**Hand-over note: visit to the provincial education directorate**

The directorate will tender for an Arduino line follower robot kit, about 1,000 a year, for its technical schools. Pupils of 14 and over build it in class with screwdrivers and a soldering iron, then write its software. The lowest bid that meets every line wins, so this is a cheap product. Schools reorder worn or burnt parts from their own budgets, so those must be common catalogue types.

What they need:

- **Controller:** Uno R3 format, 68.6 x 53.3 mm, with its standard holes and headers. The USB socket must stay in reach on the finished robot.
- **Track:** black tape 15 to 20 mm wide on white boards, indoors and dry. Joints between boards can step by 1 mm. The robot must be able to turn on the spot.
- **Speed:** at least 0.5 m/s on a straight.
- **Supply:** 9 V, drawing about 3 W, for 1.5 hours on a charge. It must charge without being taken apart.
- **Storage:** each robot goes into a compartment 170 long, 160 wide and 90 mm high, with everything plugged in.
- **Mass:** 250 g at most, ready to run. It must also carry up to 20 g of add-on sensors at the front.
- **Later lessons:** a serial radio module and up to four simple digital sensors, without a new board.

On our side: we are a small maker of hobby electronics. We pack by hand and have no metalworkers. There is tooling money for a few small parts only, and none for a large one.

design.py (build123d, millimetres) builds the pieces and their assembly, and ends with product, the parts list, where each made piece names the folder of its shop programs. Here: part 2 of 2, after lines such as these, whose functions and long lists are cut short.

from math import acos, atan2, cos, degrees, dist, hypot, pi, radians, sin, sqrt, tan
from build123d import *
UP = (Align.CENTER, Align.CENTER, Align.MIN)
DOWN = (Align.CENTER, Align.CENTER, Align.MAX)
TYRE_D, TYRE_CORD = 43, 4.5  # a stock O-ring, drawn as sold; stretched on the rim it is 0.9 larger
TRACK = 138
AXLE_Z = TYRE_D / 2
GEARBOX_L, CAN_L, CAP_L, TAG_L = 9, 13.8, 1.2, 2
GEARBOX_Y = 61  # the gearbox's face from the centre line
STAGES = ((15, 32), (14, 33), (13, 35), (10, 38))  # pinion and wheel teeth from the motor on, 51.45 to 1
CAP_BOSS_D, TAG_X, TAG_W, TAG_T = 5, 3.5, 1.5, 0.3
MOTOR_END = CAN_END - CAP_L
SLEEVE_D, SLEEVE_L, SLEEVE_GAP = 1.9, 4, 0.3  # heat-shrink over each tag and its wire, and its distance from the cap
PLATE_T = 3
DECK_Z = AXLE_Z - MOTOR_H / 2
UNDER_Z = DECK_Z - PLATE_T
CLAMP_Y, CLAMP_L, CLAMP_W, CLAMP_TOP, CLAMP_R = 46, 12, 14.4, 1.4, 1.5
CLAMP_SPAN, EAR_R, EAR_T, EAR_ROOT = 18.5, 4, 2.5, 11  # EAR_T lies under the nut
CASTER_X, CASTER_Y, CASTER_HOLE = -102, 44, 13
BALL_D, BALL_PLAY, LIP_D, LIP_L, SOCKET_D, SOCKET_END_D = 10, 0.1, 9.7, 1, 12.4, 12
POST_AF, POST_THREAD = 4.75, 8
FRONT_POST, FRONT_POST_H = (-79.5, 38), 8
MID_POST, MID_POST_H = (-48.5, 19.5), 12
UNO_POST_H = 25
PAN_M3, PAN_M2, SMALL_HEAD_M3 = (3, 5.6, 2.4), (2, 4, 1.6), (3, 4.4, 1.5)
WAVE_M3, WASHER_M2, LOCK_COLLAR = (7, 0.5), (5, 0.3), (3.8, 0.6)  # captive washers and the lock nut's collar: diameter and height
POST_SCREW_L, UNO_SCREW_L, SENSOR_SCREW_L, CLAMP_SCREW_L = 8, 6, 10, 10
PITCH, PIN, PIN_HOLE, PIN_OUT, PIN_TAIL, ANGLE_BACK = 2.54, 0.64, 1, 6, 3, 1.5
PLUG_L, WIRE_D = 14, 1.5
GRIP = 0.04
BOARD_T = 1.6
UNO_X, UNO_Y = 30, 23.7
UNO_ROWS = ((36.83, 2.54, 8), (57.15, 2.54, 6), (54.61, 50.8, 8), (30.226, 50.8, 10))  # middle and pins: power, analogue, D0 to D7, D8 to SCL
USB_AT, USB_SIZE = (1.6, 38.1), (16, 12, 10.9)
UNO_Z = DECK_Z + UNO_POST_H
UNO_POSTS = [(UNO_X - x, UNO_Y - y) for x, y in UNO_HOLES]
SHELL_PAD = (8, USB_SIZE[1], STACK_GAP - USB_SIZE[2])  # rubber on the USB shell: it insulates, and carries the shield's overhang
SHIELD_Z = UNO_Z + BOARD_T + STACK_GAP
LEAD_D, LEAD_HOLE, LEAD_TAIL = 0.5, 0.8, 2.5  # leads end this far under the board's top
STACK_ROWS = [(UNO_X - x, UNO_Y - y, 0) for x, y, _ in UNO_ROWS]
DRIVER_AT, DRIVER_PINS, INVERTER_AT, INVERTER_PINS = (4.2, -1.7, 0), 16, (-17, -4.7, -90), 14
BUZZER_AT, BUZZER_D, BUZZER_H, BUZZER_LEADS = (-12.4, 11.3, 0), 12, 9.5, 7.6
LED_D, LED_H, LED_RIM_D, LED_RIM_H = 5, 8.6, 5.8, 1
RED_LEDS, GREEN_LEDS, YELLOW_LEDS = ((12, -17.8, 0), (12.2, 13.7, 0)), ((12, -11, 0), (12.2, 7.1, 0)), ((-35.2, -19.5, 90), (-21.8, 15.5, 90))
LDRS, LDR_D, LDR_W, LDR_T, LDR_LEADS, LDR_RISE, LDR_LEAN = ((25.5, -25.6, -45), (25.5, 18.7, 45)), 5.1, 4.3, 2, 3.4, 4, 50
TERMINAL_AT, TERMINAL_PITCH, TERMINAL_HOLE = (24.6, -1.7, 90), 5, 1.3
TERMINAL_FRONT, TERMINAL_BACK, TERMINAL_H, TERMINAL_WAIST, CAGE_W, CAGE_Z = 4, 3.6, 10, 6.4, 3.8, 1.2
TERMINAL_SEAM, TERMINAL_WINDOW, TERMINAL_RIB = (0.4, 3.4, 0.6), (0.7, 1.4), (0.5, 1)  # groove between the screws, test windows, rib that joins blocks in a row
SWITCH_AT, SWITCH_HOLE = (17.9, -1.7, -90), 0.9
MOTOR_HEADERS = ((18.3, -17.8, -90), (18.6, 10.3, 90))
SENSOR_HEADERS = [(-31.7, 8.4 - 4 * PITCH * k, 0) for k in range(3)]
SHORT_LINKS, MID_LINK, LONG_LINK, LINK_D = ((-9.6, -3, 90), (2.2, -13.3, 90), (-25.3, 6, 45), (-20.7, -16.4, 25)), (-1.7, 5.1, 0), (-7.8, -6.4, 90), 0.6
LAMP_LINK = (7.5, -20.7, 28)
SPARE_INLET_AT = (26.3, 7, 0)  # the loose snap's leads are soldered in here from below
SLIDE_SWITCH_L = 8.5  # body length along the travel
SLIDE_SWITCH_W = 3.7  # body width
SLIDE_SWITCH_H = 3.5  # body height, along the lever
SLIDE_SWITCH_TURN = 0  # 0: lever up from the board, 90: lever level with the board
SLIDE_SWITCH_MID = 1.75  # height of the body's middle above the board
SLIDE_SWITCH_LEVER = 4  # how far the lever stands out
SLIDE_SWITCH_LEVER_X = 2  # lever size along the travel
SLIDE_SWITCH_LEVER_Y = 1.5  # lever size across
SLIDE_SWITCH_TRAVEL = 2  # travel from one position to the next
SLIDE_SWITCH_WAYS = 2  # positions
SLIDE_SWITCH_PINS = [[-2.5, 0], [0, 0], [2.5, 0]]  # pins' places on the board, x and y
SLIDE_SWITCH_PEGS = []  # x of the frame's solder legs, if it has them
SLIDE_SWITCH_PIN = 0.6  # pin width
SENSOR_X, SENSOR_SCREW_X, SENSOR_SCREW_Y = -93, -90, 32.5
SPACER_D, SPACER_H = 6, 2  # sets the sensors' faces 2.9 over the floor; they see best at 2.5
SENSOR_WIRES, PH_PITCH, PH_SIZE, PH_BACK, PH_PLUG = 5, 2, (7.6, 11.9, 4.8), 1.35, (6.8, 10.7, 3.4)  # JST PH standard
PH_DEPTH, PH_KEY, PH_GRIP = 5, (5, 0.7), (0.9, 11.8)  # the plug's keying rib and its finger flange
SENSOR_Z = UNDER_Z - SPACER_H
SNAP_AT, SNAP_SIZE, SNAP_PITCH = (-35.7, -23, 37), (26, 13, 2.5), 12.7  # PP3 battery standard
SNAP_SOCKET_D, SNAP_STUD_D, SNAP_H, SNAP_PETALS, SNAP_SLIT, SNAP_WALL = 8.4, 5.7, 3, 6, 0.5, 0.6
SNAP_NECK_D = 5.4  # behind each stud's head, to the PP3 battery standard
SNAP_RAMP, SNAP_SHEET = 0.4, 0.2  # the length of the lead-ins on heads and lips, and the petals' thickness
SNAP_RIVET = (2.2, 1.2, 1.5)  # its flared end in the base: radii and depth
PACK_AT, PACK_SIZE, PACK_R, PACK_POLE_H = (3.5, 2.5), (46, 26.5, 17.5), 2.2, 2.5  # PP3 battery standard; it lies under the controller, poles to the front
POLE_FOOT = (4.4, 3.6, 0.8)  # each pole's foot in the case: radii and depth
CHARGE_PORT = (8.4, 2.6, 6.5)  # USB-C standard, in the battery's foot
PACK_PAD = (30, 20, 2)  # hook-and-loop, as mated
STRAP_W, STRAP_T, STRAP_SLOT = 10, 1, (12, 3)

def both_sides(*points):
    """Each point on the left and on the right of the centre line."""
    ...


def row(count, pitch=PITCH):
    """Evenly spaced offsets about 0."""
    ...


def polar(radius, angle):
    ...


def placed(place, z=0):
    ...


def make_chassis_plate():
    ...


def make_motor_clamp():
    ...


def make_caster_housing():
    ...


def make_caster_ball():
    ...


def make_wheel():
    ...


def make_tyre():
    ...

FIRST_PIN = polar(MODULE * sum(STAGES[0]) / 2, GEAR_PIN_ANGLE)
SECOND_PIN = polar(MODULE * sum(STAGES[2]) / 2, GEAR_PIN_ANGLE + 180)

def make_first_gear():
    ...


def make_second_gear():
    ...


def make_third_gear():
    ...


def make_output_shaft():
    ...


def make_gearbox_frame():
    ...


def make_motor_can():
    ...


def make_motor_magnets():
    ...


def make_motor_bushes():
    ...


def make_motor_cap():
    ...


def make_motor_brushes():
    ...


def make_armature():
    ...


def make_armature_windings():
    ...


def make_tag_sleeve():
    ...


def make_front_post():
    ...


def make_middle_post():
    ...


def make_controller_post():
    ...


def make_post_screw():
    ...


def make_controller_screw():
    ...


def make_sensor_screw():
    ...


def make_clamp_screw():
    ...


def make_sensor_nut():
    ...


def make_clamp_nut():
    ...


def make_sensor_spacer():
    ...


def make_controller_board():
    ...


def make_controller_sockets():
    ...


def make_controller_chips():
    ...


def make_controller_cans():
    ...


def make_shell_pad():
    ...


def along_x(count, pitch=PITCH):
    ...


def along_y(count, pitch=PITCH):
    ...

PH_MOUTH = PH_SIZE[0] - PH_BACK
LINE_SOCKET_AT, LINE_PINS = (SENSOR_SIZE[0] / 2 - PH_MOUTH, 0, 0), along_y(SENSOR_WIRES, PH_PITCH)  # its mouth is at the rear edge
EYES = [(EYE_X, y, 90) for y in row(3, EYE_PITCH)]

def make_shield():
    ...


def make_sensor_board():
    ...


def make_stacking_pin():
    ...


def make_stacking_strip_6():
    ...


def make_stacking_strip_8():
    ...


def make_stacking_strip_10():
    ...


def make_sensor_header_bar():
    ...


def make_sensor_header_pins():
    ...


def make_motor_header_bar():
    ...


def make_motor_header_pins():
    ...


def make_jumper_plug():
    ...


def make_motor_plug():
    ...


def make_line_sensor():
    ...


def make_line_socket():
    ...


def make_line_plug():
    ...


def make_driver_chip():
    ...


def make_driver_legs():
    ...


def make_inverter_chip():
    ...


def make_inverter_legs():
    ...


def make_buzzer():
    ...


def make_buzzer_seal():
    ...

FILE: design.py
def make_led():
    with BuildPart() as led:
        Cylinder(LED_D / 2, LED_H - LED_D / 2, align=UP)
        with Locations((0, 0, LED_H - LED_D / 2)):
            Sphere(LED_D / 2, arc_size1=0, align=UP)
        Cylinder(LED_RIM_D / 2, LED_RIM_H, align=UP)
        with Locations(*along_x(2)):
            Cylinder(LEAD_D / 2, LEAD_TAIL, align=DOWN)
    return led.part


LDR_BEND = Plane(origin=(0, 0, LDR_RISE - 1)).rotated((0, LDR_LEAN, 0))


def make_light_sensor():
    with BuildPart() as cell:
        with BuildSketch(LDR_BEND.offset(1)):
            Circle(LDR_D / 2)
            Rectangle(LDR_W, LDR_D + 1, mode=Mode.INTERSECT)
        extrude(amount=LDR_T)
    return cell.part


def make_light_sensor_lead():
    with BuildPart() as lead:
        with BuildLine(Plane.XZ) as path:
            FilletPolyline((0, -LEAD_TAIL), (0, LDR_RISE - 1), (sin(radians(LDR_LEAN)), LDR_RISE - 1 + cos(radians(LDR_LEAN))), radius=1)
        with BuildSketch(Plane.XY.offset(-LEAD_TAIL)):
            Circle(LEAD_D / 2)
        sweep(path=path.line)
    return lead.part


def make_terminal_housing():
    with BuildPart() as housing:
        with BuildSketch(Plane.YZ):
            Polygon(
                (-TERMINAL_FRONT, 0), (TERMINAL_BACK, 0), (TERMINAL_BACK, TERMINAL_WAIST), (TERMINAL_BACK - 1.2, TERMINAL_H),
                (1.4 - TERMINAL_FRONT, TERMINAL_H), (-TERMINAL_FRONT, TERMINAL_WAIST), align=None,
            )
        extrude(amount=TERMINAL_PITCH, both=True)
        with Locations(*along_x(2, TERMINAL_PITCH)):
            with Locations((0, -TERMINAL_FRONT, CAGE_Z)):  # room for the cage, open to the wire
                Box(CAGE_W, TERMINAL_FRONT + 2.4, TERMINAL_WAIST - CAGE_Z, align=(Align.CENTER, Align.MIN, Align.MIN), mode=Mode.SUBTRACT)
            with Locations((0, 0, TERMINAL_WAIST)):
                Cylinder(CAGE_W / 2, TERMINAL_H, align=UP, mode=Mode.SUBTRACT)
            Cylinder(0.5, CAGE_Z, align=UP, mode=Mode.SUBTRACT)
            with Locations((0, TERMINAL_BACK - 0.5, TERMINAL_H - 1.3)):
                Box(TERMINAL_WINDOW[0], 2, TERMINAL_WINDOW[1], mode=Mode.SUBTRACT)
        with Locations((0, 0, TERMINAL_H)):
            Box(*TERMINAL_SEAM, align=DOWN, mode=Mode.SUBTRACT)
        with Locations((-TERMINAL_PITCH - TERMINAL_RIB[0] / 2, TERMINAL_BACK - TERMINAL_RIB[1])):
            Box(*TERMINAL_RIB, TERMINAL_WAIST, align=UP)
    return housing.part


def make_terminal_clamps():
    with BuildPart() as clamps:
        with Locations(*along_x(2, TERMINAL_PITCH)):
            with Locations((0, 0, CAGE_Z)):
                Box(CAGE_W, 4.8, TERMINAL_WAIST - CAGE_Z, align=UP)
                Cylinder(0.5, CAGE_Z + PIN_TAIL, align=DOWN)
            with Locations((0, 0, CAGE_Z + 0.8)):
                Box(CAGE_W - 1.4, 6, 3.2, align=UP, mode=Mode.SUBTRACT)
            with Locations((0, 0, TERMINAL_WAIST)):  # screw heads
                Cylinder(CAGE_W / 2 - 0.2, 3, align=UP)
            with Locations((0, 0, TERMINAL_WAIST + 3)):
                Box(CAGE_W, 0.6, 1.6, mode=Mode.SUBTRACT)
    return clamps.part


def make_slide_switch_body():
    run = SLIDE_SWITCH_TRAVEL * (SLIDE_SWITCH_WAYS - 1)
    with BuildPart() as body:
        with Locations(Location((0, 0, SLIDE_SWITCH_MID), (SLIDE_SWITCH_TURN, 0, 0))):
            Box(SLIDE_SWITCH_L - 0.4, SLIDE_SWITCH_W - 0.4, SLIDE_SWITCH_H)  # base
            with Locations((0, 0, 0.4)):
                Box(SLIDE_SWITCH_L, SLIDE_SWITCH_W, SLIDE_SWITCH_H - 0.8)  # steel frame folded round it
            with Locations((0, 0, SLIDE_SWITCH_H / 2)):
                Box(SLIDE_SWITCH_LEVER_X + run + 0.2, SLIDE_SWITCH_LEVER_Y + 0.2, 2, mode=Mode.SUBTRACT)
        with Locations(*[(x, y, -1.2) for x, y in SLIDE_SWITCH_PINS]):
            Box(SLIDE_SWITCH_PIN, 0.4, 4)
        for x in SLIDE_SWITCH_PEGS:
            with Locations((x, 0, -1)):
                Box(0.3, 1.1, 4)
    return body.part


def make_slide_switch_lever():
    with BuildPart() as lever:  # drawn at the -x end of its travel
        with Locations(Location((-SLIDE_SWITCH_TRAVEL * (SLIDE_SWITCH_WAYS - 1) / 2, 0, SLIDE_SWITCH_MID), (SLIDE_SWITCH_TURN, 0, 0))):
            with Locations((0, 0, SLIDE_SWITCH_H / 2 - 0.95)):
                Box(SLIDE_SWITCH_LEVER_X, SLIDE_SWITCH_LEVER_Y, SLIDE_SWITCH_LEVER + 0.95, align=(Align.CENTER, Align.CENTER, Align.MIN))
    return lever.part


def wire_link(pitches):
    half = pitches * PITCH / 2
    with BuildPart() as link:
        with BuildLine(Plane.XZ) as path:
            FilletPolyline((-half, -LEAD_TAIL), (-half, LINK_D / 2), (half, LINK_D / 2), (half, -LEAD_TAIL), radius=LINK_D * 0.6)
        with BuildSketch(Plane(origin=(-half, 0, -LEAD_TAIL))):
            Circle(LINK_D / 2)
        sweep(path=path.line)
    return link.part


def make_short_link():
    return wire_link(2)


def make_middle_link():
    return wire_link(3)


def make_long_link():
    return wire_link(4)


def make_lamp_link():
    return wire_link(1.5)


# Supply; z = 0 is the deck

PACK_MID = PACK_PAD[2] + PACK_SIZE[2] / 2
PACK_FACE = Plane(origin=(-PACK_SIZE[0] / 2, 0, PACK_MID), x_dir=(0, -1, 0), z_dir=(-1, 0, 0))


def make_battery_pack():
    with BuildPart() as pack:
        with BuildSketch(PACK_FACE):
            RectangleRounded(*PACK_SIZE[1:], PACK_R)
        extrude(amount=-PACK_SIZE[0])
        with BuildSketch(PACK_FACE.offset(-PACK_SIZE[0])):
            SlotOverall(*CHARGE_PORT[:2])
        extrude(amount=CHARGE_PORT[2], mode=Mode.SUBTRACT)
        with Locations(PACK_FACE), Locations(*along_x(2, SNAP_PITCH)):
            Cone(*POLE_FOOT, align=DOWN, mode=Mode.SUBTRACT)
    return pack.part


def snap_stud(height):
    """A hollow stud. Its head has a ramp at each end, so that it goes on and off by hand."""
    head_r, neck_r, bore_r = SNAP_STUD_D / 2, SNAP_NECK_D / 2, SNAP_STUD_D / 2 - SNAP_WALL
    neck_z = height - SNAP_H + 2 * SNAP_WALL  # where the lips lie when the snap is home
    with BuildPart() as stud:
        with BuildSketch(Plane.XZ):
            Polygon(
                (bore_r, 0), (neck_r, 0), (neck_r, neck_z), (head_r, neck_z + SNAP_RAMP), (head_r, height - SNAP_RAMP), (neck_r, height), (bore_r, height),
                align=None,
            )
        revolve(axis=Axis.Z)
    return stud.part


def snap_socket(height):
    """A ring of sprung petals, whose lips close on the stud's neck. Their rolled rim is drawn solid."""
    rim_r, lip_r, lip_z = SNAP_SOCKET_D / 2, (SNAP_NECK_D - GRIP) / 2, height - SNAP_WALL
    foot_r = rim_r - SNAP_WALL
    with BuildPart() as socket:
        with BuildSketch(Plane.XZ):
            Polygon(
                (foot_r - SNAP_SHEET, 0), (foot_r, 0), (rim_r, height), (SNAP_STUD_D / 2, height), (lip_r, height - SNAP_RAMP), (lip_r, lip_z),
                (foot_r - SNAP_SHEET + SNAP_WALL * lip_z / height, lip_z), align=None,
            )
        revolve(axis=Axis.Z)
        with Locations((0, 0, SNAP_SHEET)), PolarLocations(rim_r, SNAP_PETALS):
            Box(rim_r, SNAP_SLIT, height, align=UP, mode=Mode.SUBTRACT)
    return socket.part


def make_battery_poles():
    plus, minus = snap_stud(PACK_POLE_H), snap_socket(PACK_POLE_H)
    with BuildPart() as poles:
        for pole, at in zip((plus, minus), along_x(2, SNAP_PITCH)):
            with Locations(PACK_FACE), Locations(at):
                add(pole)
        with Locations(PACK_FACE), Locations(*along_x(2, SNAP_PITCH)):
            Cone(*POLE_FOOT, align=DOWN)
    return poles.part


def make_battery_pad():
    with BuildPart() as pad:
        Box(*PACK_PAD, align=UP)
    return pad.part


def make_battery_strap():
    width, height = PACK_SIZE[1], PACK_PAD[2] + PACK_SIZE[2]
    with BuildPart() as strap:  # it closes under the plate, where a hand reaches it; the overlap is left out
        with BuildSketch(Plane.YZ):
            with Locations((0, (height - PLATE_T) / 2)):
                RectangleRounded(width + 2 * STRAP_T, height + PLATE_T + 2 * STRAP_T, STRAP_T)
                Rectangle(width, height + PLATE_T, mode=Mode.SUBTRACT)
        extrude(amount=STRAP_W / 2, both=True)
    return strap.part


def make_snap_base():
    length, width, height = SNAP_SIZE
    with BuildPart() as base:
        with BuildSketch():
            SlotOverall(length, width)
        extrude(amount=height)
        fillet(base.edges().group_by(Axis.Z)[-1], 0.8)
        with Locations((0, 0, height)), Locations(*along_x(2, SNAP_PITCH)):
            Cone(*SNAP_RIVET, align=DOWN, mode=Mode.SUBTRACT)
    return base.part


def make_snap_contacts():
    socket, stud = snap_socket(SNAP_H), snap_stud(SNAP_H)
    with BuildPart() as contacts:
        with Locations((-SNAP_PITCH / 2, 0, SNAP_SIZE[2])):
            add(socket)
            Cylinder(SNAP_SOCKET_D / 2 - SNAP_WALL, SNAP_SHEET, align=UP)  # floor
            Cylinder(SNAP_STUD_D / 2, SNAP_WALL, align=UP)  # the battery's stud stops on this
        with Locations((SNAP_PITCH / 2, 0, SNAP_SIZE[2])):
            add(stud)
            Cylinder(SNAP_SOCKET_D / 2, SNAP_WALL, align=UP)  # flange
        with Locations((0, 0, SNAP_SIZE[2] + SNAP_WALL)), Locations(*along_x(2, SNAP_PITCH)):  # rivets
            Cone(1.6, 1, SNAP_WALL, align=UP)
            with Locations((0, 0, -SNAP_WALL)):
                Cone(*SNAP_RIVET, align=DOWN)
    return contacts.part


if __name__ == "__main__":
    sides = [Rot(0, 0, 0), Rot(0, 0, 180)]  # left, right
    motors = [side * Location((0, -GEARBOX_Y, AXLE_Z), (90, 0, 0)) for side in sides]
    wheels = [side * Location((0, -TRACK / 2, AXLE_Z), (90, 0, 0)) for side in sides]
    clamp_screws = both_sides((-CLAMP_SPAN / 2, CLAMP_Y), (CLAMP_SPAN / 2, CLAMP_Y))
    casters, sensor_screws = both_sides((CASTER_X, CASTER_Y)), both_sides((SENSOR_SCREW_X, SENSOR_SCREW_Y))
    upside_down, along_pins = Rot(180, 0, 0), Pos(ANGLE_BACK + PITCH, 0, PITCH / 2) * Rot(0, 90, 0)
    uno = Location((UNO_X, UNO_Y, UNO_Z), (0, 0, 180))
    uno_top = uno * Pos(0, 0, BOARD_T)
    sensor_board = Pos(SENSOR_X, 0, SENSOR_Z) * upside_down
    line_socket = sensor_board * placed(LINE_SOCKET_AT, BOARD_T)
    tags = [motor * Pos(x, 0, MOTOR_END - SLEEVE_GAP) for motor in motors for x in row(2, 2 * TAG_X)]
    pack = Pos(*PACK_AT, DECK_Z)
    pack_snap = pack * Location(PACK_FACE) * Pos(0, 0, PACK_POLE_H + SNAP_WALL + SNAP_SIZE[2]) * upside_down
    snaps = [placed(SNAP_AT, DECK_Z), pack_snap]  # one lies loose on the deck; the other is on the battery

    def on_shield(place):
        return placed(place, SHIELD_Z + BOARD_T)

    # purple, grey and white signals, black ground, red 5 V
    shield_plugs = [on_shield(SENSOR_HEADERS[k]) * Pos(0, pin * PITCH, PITCH) for k, pin in ((0, 1), (1, 1), (2, 1), (2, 0), (2, -1))]
    motor_plugs = [on_shield(place) * along_pins for place in MOTOR_HEADERS]
    switch = on_shield(SWITCH_AT)
    led, stacking_pin = make_led(), make_stacking_pin()
    stacks = {count: [place for place, (_, _, pins) in zip(STACK_ROWS, UNO_ROWS) if pins == count] for count in (6, 8, 10)}

    def on_leads(places, leads):
        return [on_shield(place) * Pos(*lead) for place in places for lead in leads]

    def copies(piece, places):
        return [place * piece for place in places]

    assembly = Compound(children=[
        Pos(0, 0, UNDER_Z) * make_chassis_plate(),  # Chassis plate-1
        *copies(make_caster_housing(), [Pos(*at, UNDER_Z) for at in casters]),  # Caster housing
        *copies(make_caster_ball(), [Pos(*at, BALL_D / 2) for at in casters]),  # Caster ball
        *copies(make_gearbox_frame(), motors),  # Gearbox frame
        *copies(make_first_gear(), [motor * Pos(*FIRST_PIN) for motor in motors]),  # First gear
        *copies(make_second_gear(), motors),  # Second gear
        *copies(make_third_gear(), [motor * Pos(*SECOND_PIN) for motor in motors]),  # Third gear
        *copies(make_output_shaft(), motors),  # Output shaft
        *copies(make_motor_can(), motors),  # Motor can
        *copies(make_motor_magnets(), motors),  # Motor magnets
        *copies(make_motor_bushes(), motors),  # Motor bushes
        *copies(make_motor_cap(), motors),  # Motor cap
        *copies(make_motor_brushes(), motors),  # Motor brushes
        *copies(make_armature(), motors),  # Armature
        *copies(make_armature_windings(), motors),  # Armature windings
        *copies(make_tag_sleeve(), tags),  # Tag sleeve
        *copies(make_motor_clamp(), [side * Pos(0, -CLAMP_Y, DECK_Z) for side in sides]),  # Motor clamp
        *copies(make_clamp_screw(), [Pos(*at, UNDER_Z) * upside_down for at in clamp_screws]),  # Clamp screw
        *copies(make_clamp_nut(), [placed((*at, 30), DECK_Z + EAR_T) for at in clamp_screws]),  # Clamp nut
        *copies(make_wheel(), wheels),  # Wheel
        *copies(make_tyre(), wheels),  # Tyre
        *copies(make_front_post(), [Pos(*at, DECK_Z) for at in both_sides(FRONT_POST)]),  # Front post
        *copies(make_middle_post(), [Pos(*at, DECK_Z) for at in both_sides(MID_POST)]),  # Middle post
        *copies(make_controller_post(), [placed((*at, SNAP_AT[2]), DECK_Z) for at in UNO_POSTS]),  # Controller post
        *copies(make_post_screw(), [Pos(*at, UNDER_Z) * upside_down for at in both_sides(FRONT_POST, MID_POST) + UNO_POSTS]),  # Post screw
        sensor_board * make_sensor_board(),  # Sensor board-1
        *copies(make_line_sensor(), [sensor_board * placed(eye, BOARD_T) for eye in EYES]),  # Line sensor
        line_socket * make_line_socket(),  # Line socket-1
        line_socket * make_line_plug(),  # Line plug-1
        *copies(make_sensor_spacer(), [Pos(*at, SENSOR_Z) for at in sensor_screws]),  # Sensor spacer
        *copies(make_sensor_screw(), [Pos(*at, SENSOR_Z - BOARD_T) * upside_down for at in sensor_screws]),  # Sensor screw
        *copies(make_sensor_nut(), [Pos(*at, DECK_Z) for at in sensor_screws]),  # Sensor nut
        pack * make_battery_pad(),  # Battery pad-1
        pack * make_battery_pack(),  # Battery pack-1
        pack * make_battery_poles(),  # Battery poles-1
        pack * make_battery_strap(),  # Battery strap-1
        *copies(make_snap_base(), snaps),  # Snap base
        *copies(make_snap_contacts(), snaps),  # Snap contacts
        uno * make_controller_board(),  # Controller board-1
        uno_top * make_controller_sockets(),  # Controller sockets-1
        uno_top * make_controller_chips(),  # Controller chips-1
        uno_top * make_controller_cans(),  # Controller cans-1
        uno_top * Pos(USB_AT[0] + (USB_SIZE[0] - SHELL_PAD[0]) / 2, USB_AT[1], USB_SIZE[2]) * make_shell_pad(),  # Shell pad-1
        *copies(make_controller_screw(), [Pos(*at, UNO_Z + BOARD_T) for at in UNO_POSTS]),  # Controller screw
        Pos(0, 0, SHIELD_Z) * make_shield(),  # Shield-1
        *copies(make_stacking_strip_6(), map(on_shield, stacks[6])),  # Stacking strip 6
        *copies(stacking_pin, on_leads(stacks[6], along_x(6))),  # Stacking pin 6
        *copies(make_stacking_strip_8(), map(on_shield, stacks[8])),  # Stacking strip 8
        *copies(stacking_pin, on_leads(stacks[8], along_x(8))),  # Stacking pin 8
        *copies(make_stacking_strip_10(), map(on_shield, stacks[10])),  # Stacking strip 10
        *copies(stacking_pin, on_leads(stacks[10], along_x(10))),  # Stacking pin 10
        on_shield(DRIVER_AT) * make_driver_chip(),  # Driver chip-1
        on_shield(DRIVER_AT) * make_driver_legs(),  # Driver legs-1
        on_shield(INVERTER_AT) * make_inverter_chip(),  # Inverter chip-1
        on_shield(INVERTER_AT) * make_inverter_legs(),  # Inverter legs-1
        on_shield(BUZZER_AT) * make_buzzer(),  # Buzzer-1
        on_shield(BUZZER_AT) * make_buzzer_seal(),  # Buzzer seal-1
        *copies(led, map(on_shield, RED_LEDS)),  # Red LED
        *copies(led, map(on_shield, GREEN_LEDS)),  # Green LED
        *copies(led, map(on_shield, YELLOW_LEDS)),  # Yellow LED
        *copies(make_light_sensor(), map(on_shield, LDRS)),  # Light sensor
        *copies(make_light_sensor_lead(), on_leads(LDRS, along_y(2, LDR_LEADS))),  # Light sensor lead
        on_shield(TERMINAL_AT) * make_terminal_housing(),  # Terminal housing-1
        on_shield(TERMINAL_AT) * make_terminal_clamps(),  # Terminal clamps-1
        switch * make_slide_switch_body(),  # Switch body-1
        switch * make_slide_switch_lever(),  # Switch lever-1
        *copies(make_short_link(), map(on_shield, SHORT_LINKS)),  # Short link
        on_shield(MID_LINK) * make_middle_link(),  # Middle link-1
        on_shield(LONG_LINK) * make_long_link(),  # Long link-1
        on_shield(LAMP_LINK) * make_lamp_link(),  # Lamp link-1
        *copies(make_sensor_header_bar(), map(on_shield, SENSOR_HEADERS)),  # Sensor header bar
        *copies(make_sensor_header_pins(), map(on_shield, SENSOR_HEADERS)),  # Sensor header pins
        *copies(make_motor_header_bar(), map(on_shield, MOTOR_HEADERS)),  # Motor header bar
        *copies(make_motor_header_pins(), map(on_shield, MOTOR_HEADERS)),  # Motor header pins
        *copies(make_jumper_plug(), shield_plugs),  # Jumper plug
        *copies(make_motor_plug(), motor_plugs),  # Motor plug
    ])

    def named(piece, *numbers):
        """The names of copies: named("Wheel", 1, 2)."""
        return [f"{piece}-{k}" for k in numbers]

    def each(pieces, k=1):
        return [f"{piece}-{k}" for piece in pieces]

    def with_leads(body, k, lead, count):
        """The leads of a part's copy k, and its body."""
        return named(lead, *range((k - 1) * count + 1, k * count + 1)) + named(body, k)

    def point(place, *at):
        return tuple(round(v, 3) for v in (place * Pos(*at)).position)

    def bought(name, material, finish, grams, **more):
        return {"bought": name, "material": material, "finish": finish, "grams": grams, **more}

    def brass_post(height, grams):
        spans = [(0, POST_THREAD), (height, height - POST_THREAD)] if height > 2 * POST_THREAD else [(0, height)]
        threads = [{"male": False, "d": 3, "pitch": 0.5, "from": [0, 0, start], "to": [0, 0, end]} for start, end in spans]
        return bought(f"hexagon standoff M3 x {height}, female-female, {POST_AF} across flats, brass", "brass", "brass", grams, threads=threads)

    def washered(size, pitch, length, washer, kind, grams):
        thread = {"male": True, "d": size[0], "pitch": pitch, "from": [0, 0, 0], "to": [0, 0, washer[1] - length]}
        return bought(f"pan head screw M{size[0]} x {length}, cross recess, with captive {kind} washer", "steel", "zinc steel", grams, threads=[thread])

    def wire(colour, start, leaving, way, end, arriving):
        """A wire from start, through the points of its way, to end."""
        points = [start, *way, end]
        headings = [leaving]
        for a, b, c in zip(points, points[1:], points[2:]):
            headings.append([round((q - p) / dist(a, b) + (r - q) / dist(b, c), 3) for p, q, r in zip(a, b, c)])
        return {"d": WIRE_D, "finish": f"{colour} plastic", "through": [["chassis", p, h] for p, h in zip(points, headings + [arriving])]}

    GEARMOTOR = "micro metal gear motor N20 with 51:1 spur gearbox, 6 V, 300 rpm, 0.4 A stalled"
    UNO = "Uno R3 controller module, ATmega328P, 7 to 12 V in, 5 V 0.5 A out"
    SNAP = "9 V battery snap with 150 mm leads"
    BATTERY = "9 V block battery PP3, rechargeable lithium-ion, regulated 9 V, 1 A, 0.55 Ah, with USB-C charger, protection board and thermistor"
    DRIVER, INVERTER = "L293D dual H-bridge, 0.6 A a channel, DIP-16 with socket", "74HC14 hex inverter, DIP-14 with socket"
    BUZZER, LDR = "buzzer 12 x 9.5, 5 V 25 mA, with wash seal", "light-dependent resistor GL5528, 5 mm"
    TERMINAL, SWITCH = "terminal block, 2 poles, pcb 5.00 mm, 300 V, 10 A", "slide switch SPDT, 8.5 x 3.7, 2 mm travel, lever 4"
    HEADER, ANGLED, STACKING = "pin header 1x3, 2.54 mm pitch, straight", "pin header 1x2, 2.54 mm pitch, angled", "stacking header 1x{}, 2.54 mm pitch, 12 mm pins"
    BLACK, PURPLE, YELLOW, RED = "#1c1a19", "#8a4a8f", "#e3d04a", "#d2503c"
    black = f"{BLACK} plastic"

    gearmotor_parts = ["Gearbox frame", "First gear", "Second gear", "Third gear", "Output shaft", "Motor can", "Motor magnets", "Motor bushes", "Motor cap", "Motor brushes", "Armature", "Armature windings"]
    gear_train = [("wheel", "Output shaft", (0, 0)), ("third gear", "Third gear", SECOND_PIN), ("second gear", "Second gear", (0, 0)), ("first gear", "First gear", FIRST_PIN), ("armature", "Armature", (0, 0))]
    drive_sides = (("left", 1), ("right", 2))
    shield_parts = [  # in the order of soldering, low to tall; leads first, then the body
        *[[copy] for copy in named("Short link", 1, 2, 3, 4) + each(["Middle link", "Long link", "Lamp link"])],
        *[each(["Motor header pins", "Motor header bar"], k) for k in (1, 2)],
        each(["Driver legs", "Driver chip"]), each(["Inverter legs", "Inverter chip"]), each(["Switch body", "Switch lever"]),
        *[with_leads("Light sensor", k, "Light sensor lead", 2) for k in (1, 2)],
        *[each(["Sensor header pins", "Sensor header bar"], k) for k in (1, 2, 3)],
        *[[f"{colour} LED-{k}"] for colour in ("Red", "Green", "Yellow") for k in (1, 2)],
        *[with_leads(f"Stacking strip {count}", k, f"Stacking pin {count}", count) for count, k in ((6, 1), (8, 1), (8, 2), (10, 1))],
        each(["Buzzer", "Buzzer seal"]), each(["Terminal clamps", "Terminal housing"]),
    ]
    sensor_parts = ["Line socket-1", *named("Line sensor", 1, 2, 3)]
    ABOVE, BELOW, REAR, LEFT, RIGHT = [0, 0, 1], [0, 0, -1], [1, 0, 0], [0, -1, 0], [0, 1, 0]
    FRONT = [-1, 0, 0]

    sensor_ways = (  # from the shield, over its front edge and down through the wire hole
        ("#a83c84", [(-37, 8.5, 78), (-44, 3.5, 70), (-52, 1.2, 50), (-59, 1.6, 33), (-67, 1.8, 17), (-73.5, 3.6, 9.5)]),
        ("#8d8d90", [(-37, 0, 78), (-44, -0.2, 69), (-51.5, -0.4, 50), (-59, 0, 33), (-67, 0.2, 17), (-73.5, 1.6, 9.5)]),
        ("#eeeeea", [(-37, -8.5, 78), (-44, -5, 69), (-51, -2, 50), (-58.5, -1.6, 33), (-67, -1.4, 17), (-73.5, -0.4, 9.5)]),
        (BLACK, [(-37, -11, 78), (-44, -7.5, 68), (-50.5, -3.6, 50), (-58.5, -3.2, 33), (-67, -3, 17), (-73.5, -2.4, 9.5)]),
        (RED, [(-37, -13.5, 78), (-44, -10.5, 67), (-50, -5.2, 50), (-58, -4.8, 33), (-67, -4.6, 17), (-73.5, -4.4, 9.5)]),
    )
    motor_ways = (  # from each pole of a plug to a solder tag: plug, pole, tag, way
        (YELLOW, 0, 1, 0, [(19, -43, 56), (15, -49.5, 51), (1, -50, 45), (-7, -44, 42), (-11, -35.5, 39), (-12, -27, 33.5), (-9.5, -22.5, 27.5), (-5, -25, 22.7)]),
        (PURPLE, 0, -1, 1, [(16, -44, 55), (12, -51.5, 52), (4, -55, 49), (-6, -55, 47), (-12, -50, 44), (-14, -42, 38.5), (-10, -33.5, 33), (-4, -28.5, 28), (1.3, -28, 23.5)]),
        (PURPLE, 1, 1, 2, [(17, 35, 55), (17, 39, 46), (15, 37, 36), (12, 29, 32), (8.5, 24, 28.5), (4.5, 25.5, 22.8)]),
        (YELLOW, 1, -1, 3, [(20, 34, 55), (21, 36, 46), (20, 33, 37), (12, 27.5, 35.5), (3, 23.5, 33.5), (-2, 22.5, 27.5), (-3.5, 26.5, 22.3)]),
    )

    def battery_lead(colour, side):
        """From the snap on the battery, over the battery and round the controller's rear edge, to the screw terminal."""
        way = [(-23.5, side - 17, 32), (-17.5, side - 14, 38.4), (-4, side - 7, 39.3), (26, side - 2, 39.3), (35, side - 2, 44), (35.5, 2 * side - 2, 55)]
        pole = point(on_shield(TERMINAL_AT), side * TERMINAL_PITCH / 2, -2, TERMINAL_WAIST / 2)
        return wire(colour, point(pack_snap, SNAP_SIZE[0] / 2, -side, SNAP_SIZE[2] / 2), LEFT, way, pole, FRONT)

    def spare_lead(colour, side):
        """From the loose snap, round the battery's front and right side, to the shield's underside."""
        way = [(-23 - side, -9, 17.8), (-23 - side, 0, 17.8), (-23 - side, 14, 18), (-17.5, 20 + side, 21.5), (-11.5, 19.5 + side, 32), (-3.5, 14.5 + side, 39)]
        way += [(x, SPARE_INLET_AT[1] + side, z) for x, z in ((20, 38.6), (31, 37.4), (34.4, 38.8), (35.8, 42.2), (34.4, 45.6), (31, 47), (27.7, 48.4), (26.3, 51.7))]
        pad = point(placed(SPARE_INLET_AT, SHIELD_Z), 0, side * PITCH / 2, 0)
        return wire(colour, point(snaps[0], SNAP_SIZE[0] / 2, side, SNAP_SIZE[2] / 2), [*polar(1, SNAP_AT[2]), 0], way, pad, ABOVE)

    product = {
        "name": "Arduino line follower robot kit",
        "yearly": 1000,
        "pieces": {
            "Chassis plate": {"folder": "chassis_plate", "material": "PETG", "finish": "#17130f plastic"},
            "Caster housing": {"folder": "caster_housing", "material": "HDPE", "finish": "#c4bebc plastic"},
            "Motor clamp": {"folder": "motor_clamp", "material": "ABS", "finish": "#242222 plastic"},
            "Wheel": {"folder": "wheel", "material": "ABS", "finish": "#e6b410 plastic"},
            "Tyre": {"bought": f"ORING {TYRE_D - 2 * TYRE_CORD:g}x{TYRE_CORD}", "material": "rubber NBR", "finish": "black rubber"},
            "Shield": {"folder": "shield", "material": "FR4", "finish": "#3f6b33 plastic"},
            "Sensor board": {"folder": "sensor_board", "material": "FR4", "finish": "#c0281e plastic"},
            "Caster ball": bought("acetal ball 10 mm", "acetal (POM)", "#d8d5d2 plastic", 0.74),
            "Gearbox frame": bought(GEARMOTOR, "brass", "brass", 2.2),
            "First gear": bought(GEARMOTOR, "steel", "steel", 0.2),
            "Second gear": bought(GEARMOTOR, "steel", "steel", 0.2),
            "Third gear": bought(GEARMOTOR, "steel", "steel", 0.2),
            "Output shaft": bought(GEARMOTOR, "steel", "steel", 0.9),
            "Motor can": bought(GEARMOTOR, "steel", "zinc steel", 2.2),
            "Motor magnets": bought(GEARMOTOR, "ferrite", "dark grey", 0.8),
            "Motor bushes": bought(GEARMOTOR, "sintered bronze", "bronze", 0.1),
            "Motor cap": bought(GEARMOTOR, "PA6", black, 0.2),
            "Motor brushes": bought(GEARMOTOR, "phosphor bronze", "tin", 0.05),
            "Armature": bought(GEARMOTOR, "steel", "steel", 1.4),
            "Armature windings": bought(GEARMOTOR, "copper", "copper", 1),
            "Tag sleeve": bought(f"heat-shrink sleeve 2.4 to 1.2, {SLEEVE_L} long", "polyolefin", black, 0.01),
            "Clamp screw": washered(PAN_M2, 0.4, CLAMP_SCREW_L, WASHER_M2, "plain", 0.36),
            "Clamp nut": {"bought": "ISO10511 M2", "finish": "blackened steel"},
            "Front post": brass_post(FRONT_POST_H, 0.9),
            "Middle post": brass_post(MID_POST_H, 1.4),
            "Controller post": brass_post(UNO_POST_H, 3.3),
            "Post screw": washered(PAN_M3, 0.5, POST_SCREW_L, WAVE_M3, "wave", 0.85),
            "Sensor screw": washered(PAN_M3, 0.5, SENSOR_SCREW_L, WAVE_M3, "wave", 0.95),
            "Sensor nut": {"bought": "ISO4032 M3"},
            "Sensor spacer": bought(f"round spacer M3 x {SPACER_H}, bore 3.2, outside 6, nylon", "PA6", "natural white nylon", 0.05),
            "Controller screw": bought("small-head screw M3 x 6, cross recess, head 4.4", "steel", "zinc steel", 0.45,
                                       threads=[{"male": True, "d": 3, "pitch": 0.5, "from": [0, 0, 0], "to": [0, 0, -UNO_SCREW_L]}]),
            "Battery pack": bought(BATTERY, "plastic case with cell", "#2a2a2e plastic", 27),
            "Battery poles": bought(BATTERY, "brass", "nickel", 1),
            "Battery pad": bought("self-adhesive hook-and-loop pad 30 x 20, both halves", "fabric", "black fabric", 0.6),
            "Battery strap": bought("hook-and-loop strap 10 x 150", "fabric", "black fabric", 0.8, flexible=True),
            "Snap base": bought(SNAP, "PVC", "#3d9be0 plastic", 1.2),
            "Snap contacts": bought(SNAP, "brass", "nickel", 1),
            "Controller board": bought(UNO, "FR4", "#1d3f86 plastic", 11),
            "Controller sockets": bought(UNO, "PBT-GF30", black, 4),
            "Controller chips": bought(UNO, "epoxy", black, 5),
            "Controller cans": bought(UNO, "steel", "nickel", 5),
            "Shell pad": bought("self-adhesive silicone pad 12 x 8 x 1.6", "silicone", "black rubber", 0.2),
            "Stacking strip 6": bought(STACKING.format(6), "PBT-GF30", black, 0.35),
            "Stacking pin 6": bought(STACKING.format(6), "phosphor bronze", "tin", 0.045),
            "Stacking strip 8": bought(STACKING.format(8), "PBT-GF30", black, 0.45),
            "Stacking pin 8": bought(STACKING.format(8), "phosphor bronze", "tin", 0.045),
            "Stacking strip 10": bought(STACKING.format(10), "PBT-GF30", black, 0.55),
            "Stacking pin 10": bought(STACKING.format(10), "phosphor bronze", "tin", 0.045),
            "Driver chip": bought(DRIVER, "epoxy", black, 1.5),
            "Driver legs": bought(DRIVER, "copper", "tin", 0.25),
            "Inverter chip": bought(INVERTER, "epoxy", black, 1.3),
            "Inverter legs": bought(INVERTER, "copper", "tin", 0.22),
            "Buzzer": bought(BUZZER, "PBT-GF30", black, 1.8),
            "Buzzer seal": bought(BUZZER, "card", "white", 0.02),
            "Red LED": bought("LED 5 mm, red, 2 V 20 mA", "epoxy", "#c81e14 plastic", 0.3),
            "Green LED": bought("LED 5 mm, green, 2.1 V 20 mA", "epoxy", "#2f9e36 plastic", 0.3),
            "Yellow LED": bought("LED 5 mm, yellow, 2.1 V 20 mA", "epoxy", "#c9b416 plastic", 0.3),
            "Light sensor": bought(LDR, "ceramic", "#e2b48a plastic", 0.15),
            "Light sensor lead": bought(LDR, "copper", "tin", 0.01),
            "Terminal housing": bought(TERMINAL, "PA6", "#62ad6a plastic", 0.5),
            "Terminal clamps": bought(TERMINAL, "brass", "nickel", 1.2),
            "Switch body": bought(SWITCH, "zinc steel", "blackened steel", 0.24),
            "Switch lever": bought(SWITCH, "acetal (POM)", black, 0.04),
            "Short link": bought("preformed wire link 0.6, 5.08 pitch", "copper", "tin", 0.03),
            "Middle link": bought("preformed wire link 0.6, 7.62 pitch", "copper", "tin", 0.03),
            "Long link": bought("preformed wire link 0.6, 10.16 pitch", "copper", "tin", 0.04),
            "Lamp link": bought("preformed wire link 0.6, 3.81 pitch", "copper", "tin", 0.02),
            "Sensor header bar": bought(HEADER, "PBT-GF30", black, 0.06),
            "Sensor header pins": bought(HEADER, "brass", "tin", 0.12),
            "Motor header bar": bought(ANGLED, "PBT-GF30", black, 0.04),
            "Motor header pins": bought(ANGLED, "brass", "tin", 0.1),

            "Line sensor": bought("TCRT5000 reflective infrared sensor, 20 mA, with daylight filter", "PC", black, 0.35),
            "Line socket": bought("JST PH socket, 5 poles, angled, 2 A", "PA6", "#efe6cf plastic", 0.4),
            "Line plug": bought("JST PH plug, 5 poles, 2 A", "PA6", "#efe6cf plastic", 0.3),
            "Jumper plug": bought("jumper wire plug, female, 1 pole, 2.54 mm, 3 A", "PA6", black, 0.15),
            "Motor plug": bought("jumper wire plug, female, 2 poles, 2.54 mm, 3 A", "PA6", black, 0.3),
        },
        "bodies": {
            "chassis": ["Chassis plate-1"],
            **{f"{side} wheel": each(["Output shaft", "Wheel", "Tyre"], k) for side, k in drive_sides},
            **{f"{side} {name}": each([piece], k) for side, k in drive_sides for name, piece, _ in gear_train[1:4]},
            **{f"{side} armature": each(["Armature", "Armature windings"], k) for side, k in drive_sides},
            **{f"{side} ball": each(["Caster ball"], k) for side, k in drive_sides},
            "switch lever": ["Switch lever-1"],
        },
        "joins": [  # each motor is shut in between the plate, its saddle and the saddle's hook, and has no join of its own
            *[[f"Caster housing-{k}", "Chassis plate-1", "snap"] for k in (1, 2)],
            *[[f"Caster ball-{k}", f"Caster housing-{k}", "snap"] for k in (1, 2)],
            *[[f"Wheel-{k}", f"Output shaft-{k}", "press"] for k in (1, 2)],  # on the crush ribs, up to the bore's floor; the flat carries the torque
            *[[f"Tyre-{k}", f"Wheel-{k}", "press"] for k in (1, 2)],  # stretched into its groove
            *[[sleeve, f"Motor brushes-{k}", "press"] for k in (1, 2) for sleeve in named("Tag sleeve", 2 * k - 1, 2 * k)],  # shrunk on
            ["Snap contacts-2", "Battery poles-1", "snap"],  # each socket's petals spring over a stud's head and close on its neck
            *[[lead, "Shield-1", "solder"] for part in shield_parts for lead in part[:-1] or part],
            *[[part, "Sensor board-1", "solder"] for part in sensor_parts],
            *[[lead, "Controller sockets-1", "press"] for part in shield_parts for lead in part if lead.startswith("Stacking pin")],
            *[[f"Jumper plug-{k + 1}", f"Sensor header pins-{header}", "press"] for k, header in enumerate((1, 2, 3, 3, 3))],
            *[[f"Motor plug-{k}", f"Motor header pins-{k}", "press"] for k in (1, 2)],
            ["Line plug-1", "Line socket-1", "press"],
            ["Shell pad-1", "Controller cans-1", "glue"],
            ["Battery pad-1", "Chassis plate-1", "glue"],  # the hook half
            ["Battery pad-1", "Battery pack-1", "glue"],  # the loop half
            ["Battery strap-1", "Battery pack-1", "tie"],
            ["Battery strap-1", "Chassis plate-1", "tie"],
            ["Snap base-1", "Chassis plate-1", "rests"],
        ],
        "joints": [
            *[{"name": f"{side} {name}", "type": "hinge", "on": "chassis", "moves": f"{side} {name}", "at": point(motors[k - 1], *at), "axis": LEFT}
              for side, k in drive_sides for name, _, at in gear_train],
            *[{"name": f"{side} ball", "type": "ball", "on": "chassis", "moves": f"{side} ball", "at": [*casters[k - 1], BALL_D / 2], "axis": LEFT}
              for side, k in drive_sides],
            {"name": "power", "type": "slide", "on": "chassis", "moves": "switch lever", "at": point(switch, 0, 0, SLIDE_SWITCH_MID), "axis": LEFT,
             "range": [0, SLIDE_SWITCH_TRAVEL], "holds_by": ["Switch body-1", "Switch lever-1"]},
        ],
        "stops": [{"joint": "power", "at": at, "between": ["Switch lever-1", "Switch body-1"]} for at in (0, SLIDE_SWITCH_TRAVEL)],
        "couples": [
            {"follows": f"{side} {fast[0]}", "drive": f"{side} {slow[0]}", "ratio": -wheel_teeth / pinion_teeth, "between": each([fast[1], slow[1]], k)}
            for side, k in drive_sides for slow, fast, (pinion_teeth, wheel_teeth) in zip(gear_train, gear_train[1:], STAGES[::-1])
        ],
        # Behind diodes, fuses and bridge a motor has 5.8 V running and 4.6 V stalled, of the 6 V that give 300 rpm and 0.04 N m.
        "drives": [{"joint": f"{side} wheel", "by": each(["Motor can", "Armature"], k), "rated": 0.01, "peak": 0.03, "speed": 1740} for side, k in drive_sides],
        "rolls": {"along": FRONT, "wheels": [["left wheel", "Tyre-1"], ["right wheel", "Tyre-2"], ["left ball.turn", "Caster ball-1"], ["right ball.turn", "Caster ball-2"]]},
        "tools": [{"on": "Front post-1", "at": [FRONT_POST[0], -FRONT_POST[1], DECK_Z + FRONT_POST_H], "payload_kg": 0.02}],  # an estimate for add-on sensors, taken on one post
        # Battery rail, 9 V, 0.35 A running and 0.9 A stalled: the battery by snap and screw terminal (9 to 12 V), or a spare 9 V battery on the loose
        # snap, each through a Schottky diode, so that bare contacts are never live; then a 1.1 A resettable fuse and a P-channel MOSFET.
        # The slide switch carries only the MOSFET's gate current. The battery is charged in place from the rear; A2 reads the rail by a divider.
        # Controller's VIN, 8.3 V running and 8.1 V at a motor start: from the battery rail by a Schottky diode of its own, so that neither
        # barrel jack nor USB can feed the drives, and the switch always stops them.
        # Motor rail, 7.6 V, 0.15 A running: from the battery rail by a silicon diode and a 0.3 A resettable fuse, which trips at 0.6 A, to the L293D.
        # A running motor has 5.8 V at 9 V and 8.8 V at 12 V, of the 9 V that it bears. Two stalled ones draw 0.62 A and 0.95 A, and trip the fuse.
        # 5 V rail, 0.25 A: from the controller's regulator to both chips, buzzer, LEDs, light sensors, the radio socket (0.04 A) and,
        # by the red and black wires, the sensor board.
        # Port rail, 5 V, 0.08 A: from the battery rail by a current-limited 78L05 to four spare ports for digital sensors of 20 mA (D3, D9, D10, D11).
        # Left motor: L293D outputs 1 and 2 (D5 speed, D4 direction), by a yellow and a purple wire; right motor: outputs 3 and 4 (D6, D7), likewise.
        # The yellow wires go to opposite tags, so that the same direction signal drives both wheels ahead.
        # Each motor draws 0.31 A at most at 9 V and 0.5 A at 12 V, of the 0.6 A that a bridge gives. They have no brakes or encoders.
        # Line sensors right, middle and left: A3, A4 and A5, by the purple, grey and white wires. Light sensors: A0 and A1. Buzzer: D2.
        "cables": [
            *[wire(colour, point(top, 0, 0, PLUG_L), ABOVE, way, point(line_socket, PH_MOUTH - PH_DEPTH + PH_PLUG[0], y, PH_SIZE[2] / 2), FRONT)
              for (colour, way), top, (_, y) in zip(sensor_ways, shield_plugs, LINE_PINS[::-1])],
            *[wire(colour, point(motor_plugs[k], 0, pole * PITCH / 2, PLUG_L), (LEFT, RIGHT)[k], [*way, point(tags[tag], 0, 0, -SLEEVE_L - 1)],
                   point(tags[tag], 0, 0, SLEEVE_GAP - TAG_L), (LEFT, RIGHT)[k]) for colour, k, pole, tag, way in motor_ways],
            *[lead(colour, side) for lead in (battery_lead, spare_lead) for colour, side in ((RED, 1), (BLACK, -1))],
        ],
        "order": [
            {"put": ["Chassis plate-1"]},
            *[step for (side, k), inward in zip(drive_sides, (RIGHT, LEFT)) for step in (
                {"group": f"{side} caster", "steps": [{"put": [f"Caster housing-{k}"]}, {"put": [f"Caster ball-{k}"], "from": BELOW, "travel": 15}]},
                {"put": [f"@{side} caster"], "from": BELOW, "travel": 15},
                {"group": f"{side} motor with leads", "steps": [  # the wires are soldered to the tags, and the sleeves shrunk over the joints
                    {"put": each(gearmotor_parts, k)}, {"put": named("Tag sleeve", 2 * k - 1, 2 * k), "from": inward, "travel": 10},
                ]},
                {"put": [f"@{side} motor with leads"], "from": ABOVE, "travel": 20},
                {"put": [f"Motor clamp-{k}"], "from": ABOVE, "travel": 20},
            )],
            {"put": named("Clamp nut", 1, 2, 3, 4), "from": ABOVE, "travel": 15},
            {"put": named("Clamp screw", 1, 2, 3, 4), "from": BELOW, "travel": 15},
            *[step for (side, k), way in zip(drive_sides, (LEFT, RIGHT)) for step in (
                {"group": f"{side} wheel and tyre", "steps": [{"put": [f"Wheel-{k}"]}, {"put": [f"Tyre-{k}"], "from": way, "travel": 10}]},
                {"put": [f"@{side} wheel and tyre"], "from": way, "travel": 15},
            )],
            {"put": named("Front post", 1, 2) + named("Middle post", 1, 2) + named("Controller post", 1, 2, 3, 4), "from": ABOVE, "travel": 30},
            {"put": named("Post screw", *range(1, 9)), "from": BELOW, "travel": 15},
            {"group": "line sensor", "steps": [
                {"put": ["Sensor board-1"]},
                {"put": sensor_parts, "from": BELOW, "travel": 10},
                {"put": ["Line plug-1"], "from": REAR, "travel": 15},
                {"put": named("Sensor screw", 1, 2), "from": BELOW, "travel": 20},
                {"put": named("Sensor spacer", 1, 2), "from": ABOVE, "travel": 20},
            ]},
            {"put": ["@line sensor"], "from": BELOW, "travel": 20},
            {"put": named("Sensor nut", 1, 2), "from": ABOVE, "travel": 10},
            {"group": "battery", "steps": [
                {"put": each(["Battery pack", "Battery poles"])},
                {"put": each(["Snap base", "Snap contacts"], 2), "from": FRONT, "travel": 10},
                {"put": ["Battery pad-1"], "from": BELOW, "travel": 10},
            ]},
            {"put": ["@battery"], "from": ABOVE, "travel": 30},
            {"put": ["Battery strap-1"], "in_place": "threaded"},
            {"put": each(["Controller board", "Controller sockets", "Controller chips", "Controller cans"]), "from": ABOVE, "travel": 20},
            {"put": named("Controller screw", 1, 2, 3, 4), "from": ABOVE, "travel": 20},
            {"put": ["Shell pad-1"], "from": ABOVE, "travel": 10},
            {"group": "shield", "steps": [
                {"put": ["Shield-1"]},
                *[{"put": part, "from": ABOVE, "travel": 25} for part in shield_parts],
            ]},
            {"put": ["@shield"], "from": ABOVE, "travel": 20},
            *[{"put": [plug], "from": ABOVE, "travel": 15} for plug in named("Jumper plug", *range(1, 6))],
            *[{"put": [f"Motor plug-{k}"], "from": way, "travel": 20} for k, way in ((1, LEFT), (2, RIGHT))],
            {"put": each(["Snap base", "Snap contacts"]), "from": LEFT, "travel": 40},
        ],
        "show": [
            {"move": {"power": SLIDE_SWITCH_TRAVEL}, "seconds": 0.5},
            {"light": True, "seconds": 0.5},
            {"move": {"roll": 300}, "seconds": 3},
            {"move": {"roll": 0}, "seconds": 2},
        ],
        "spec": {
            "grams": 224,
            "volts": 9, "watts": 3, "run_hours": 1.5,
        },
    }
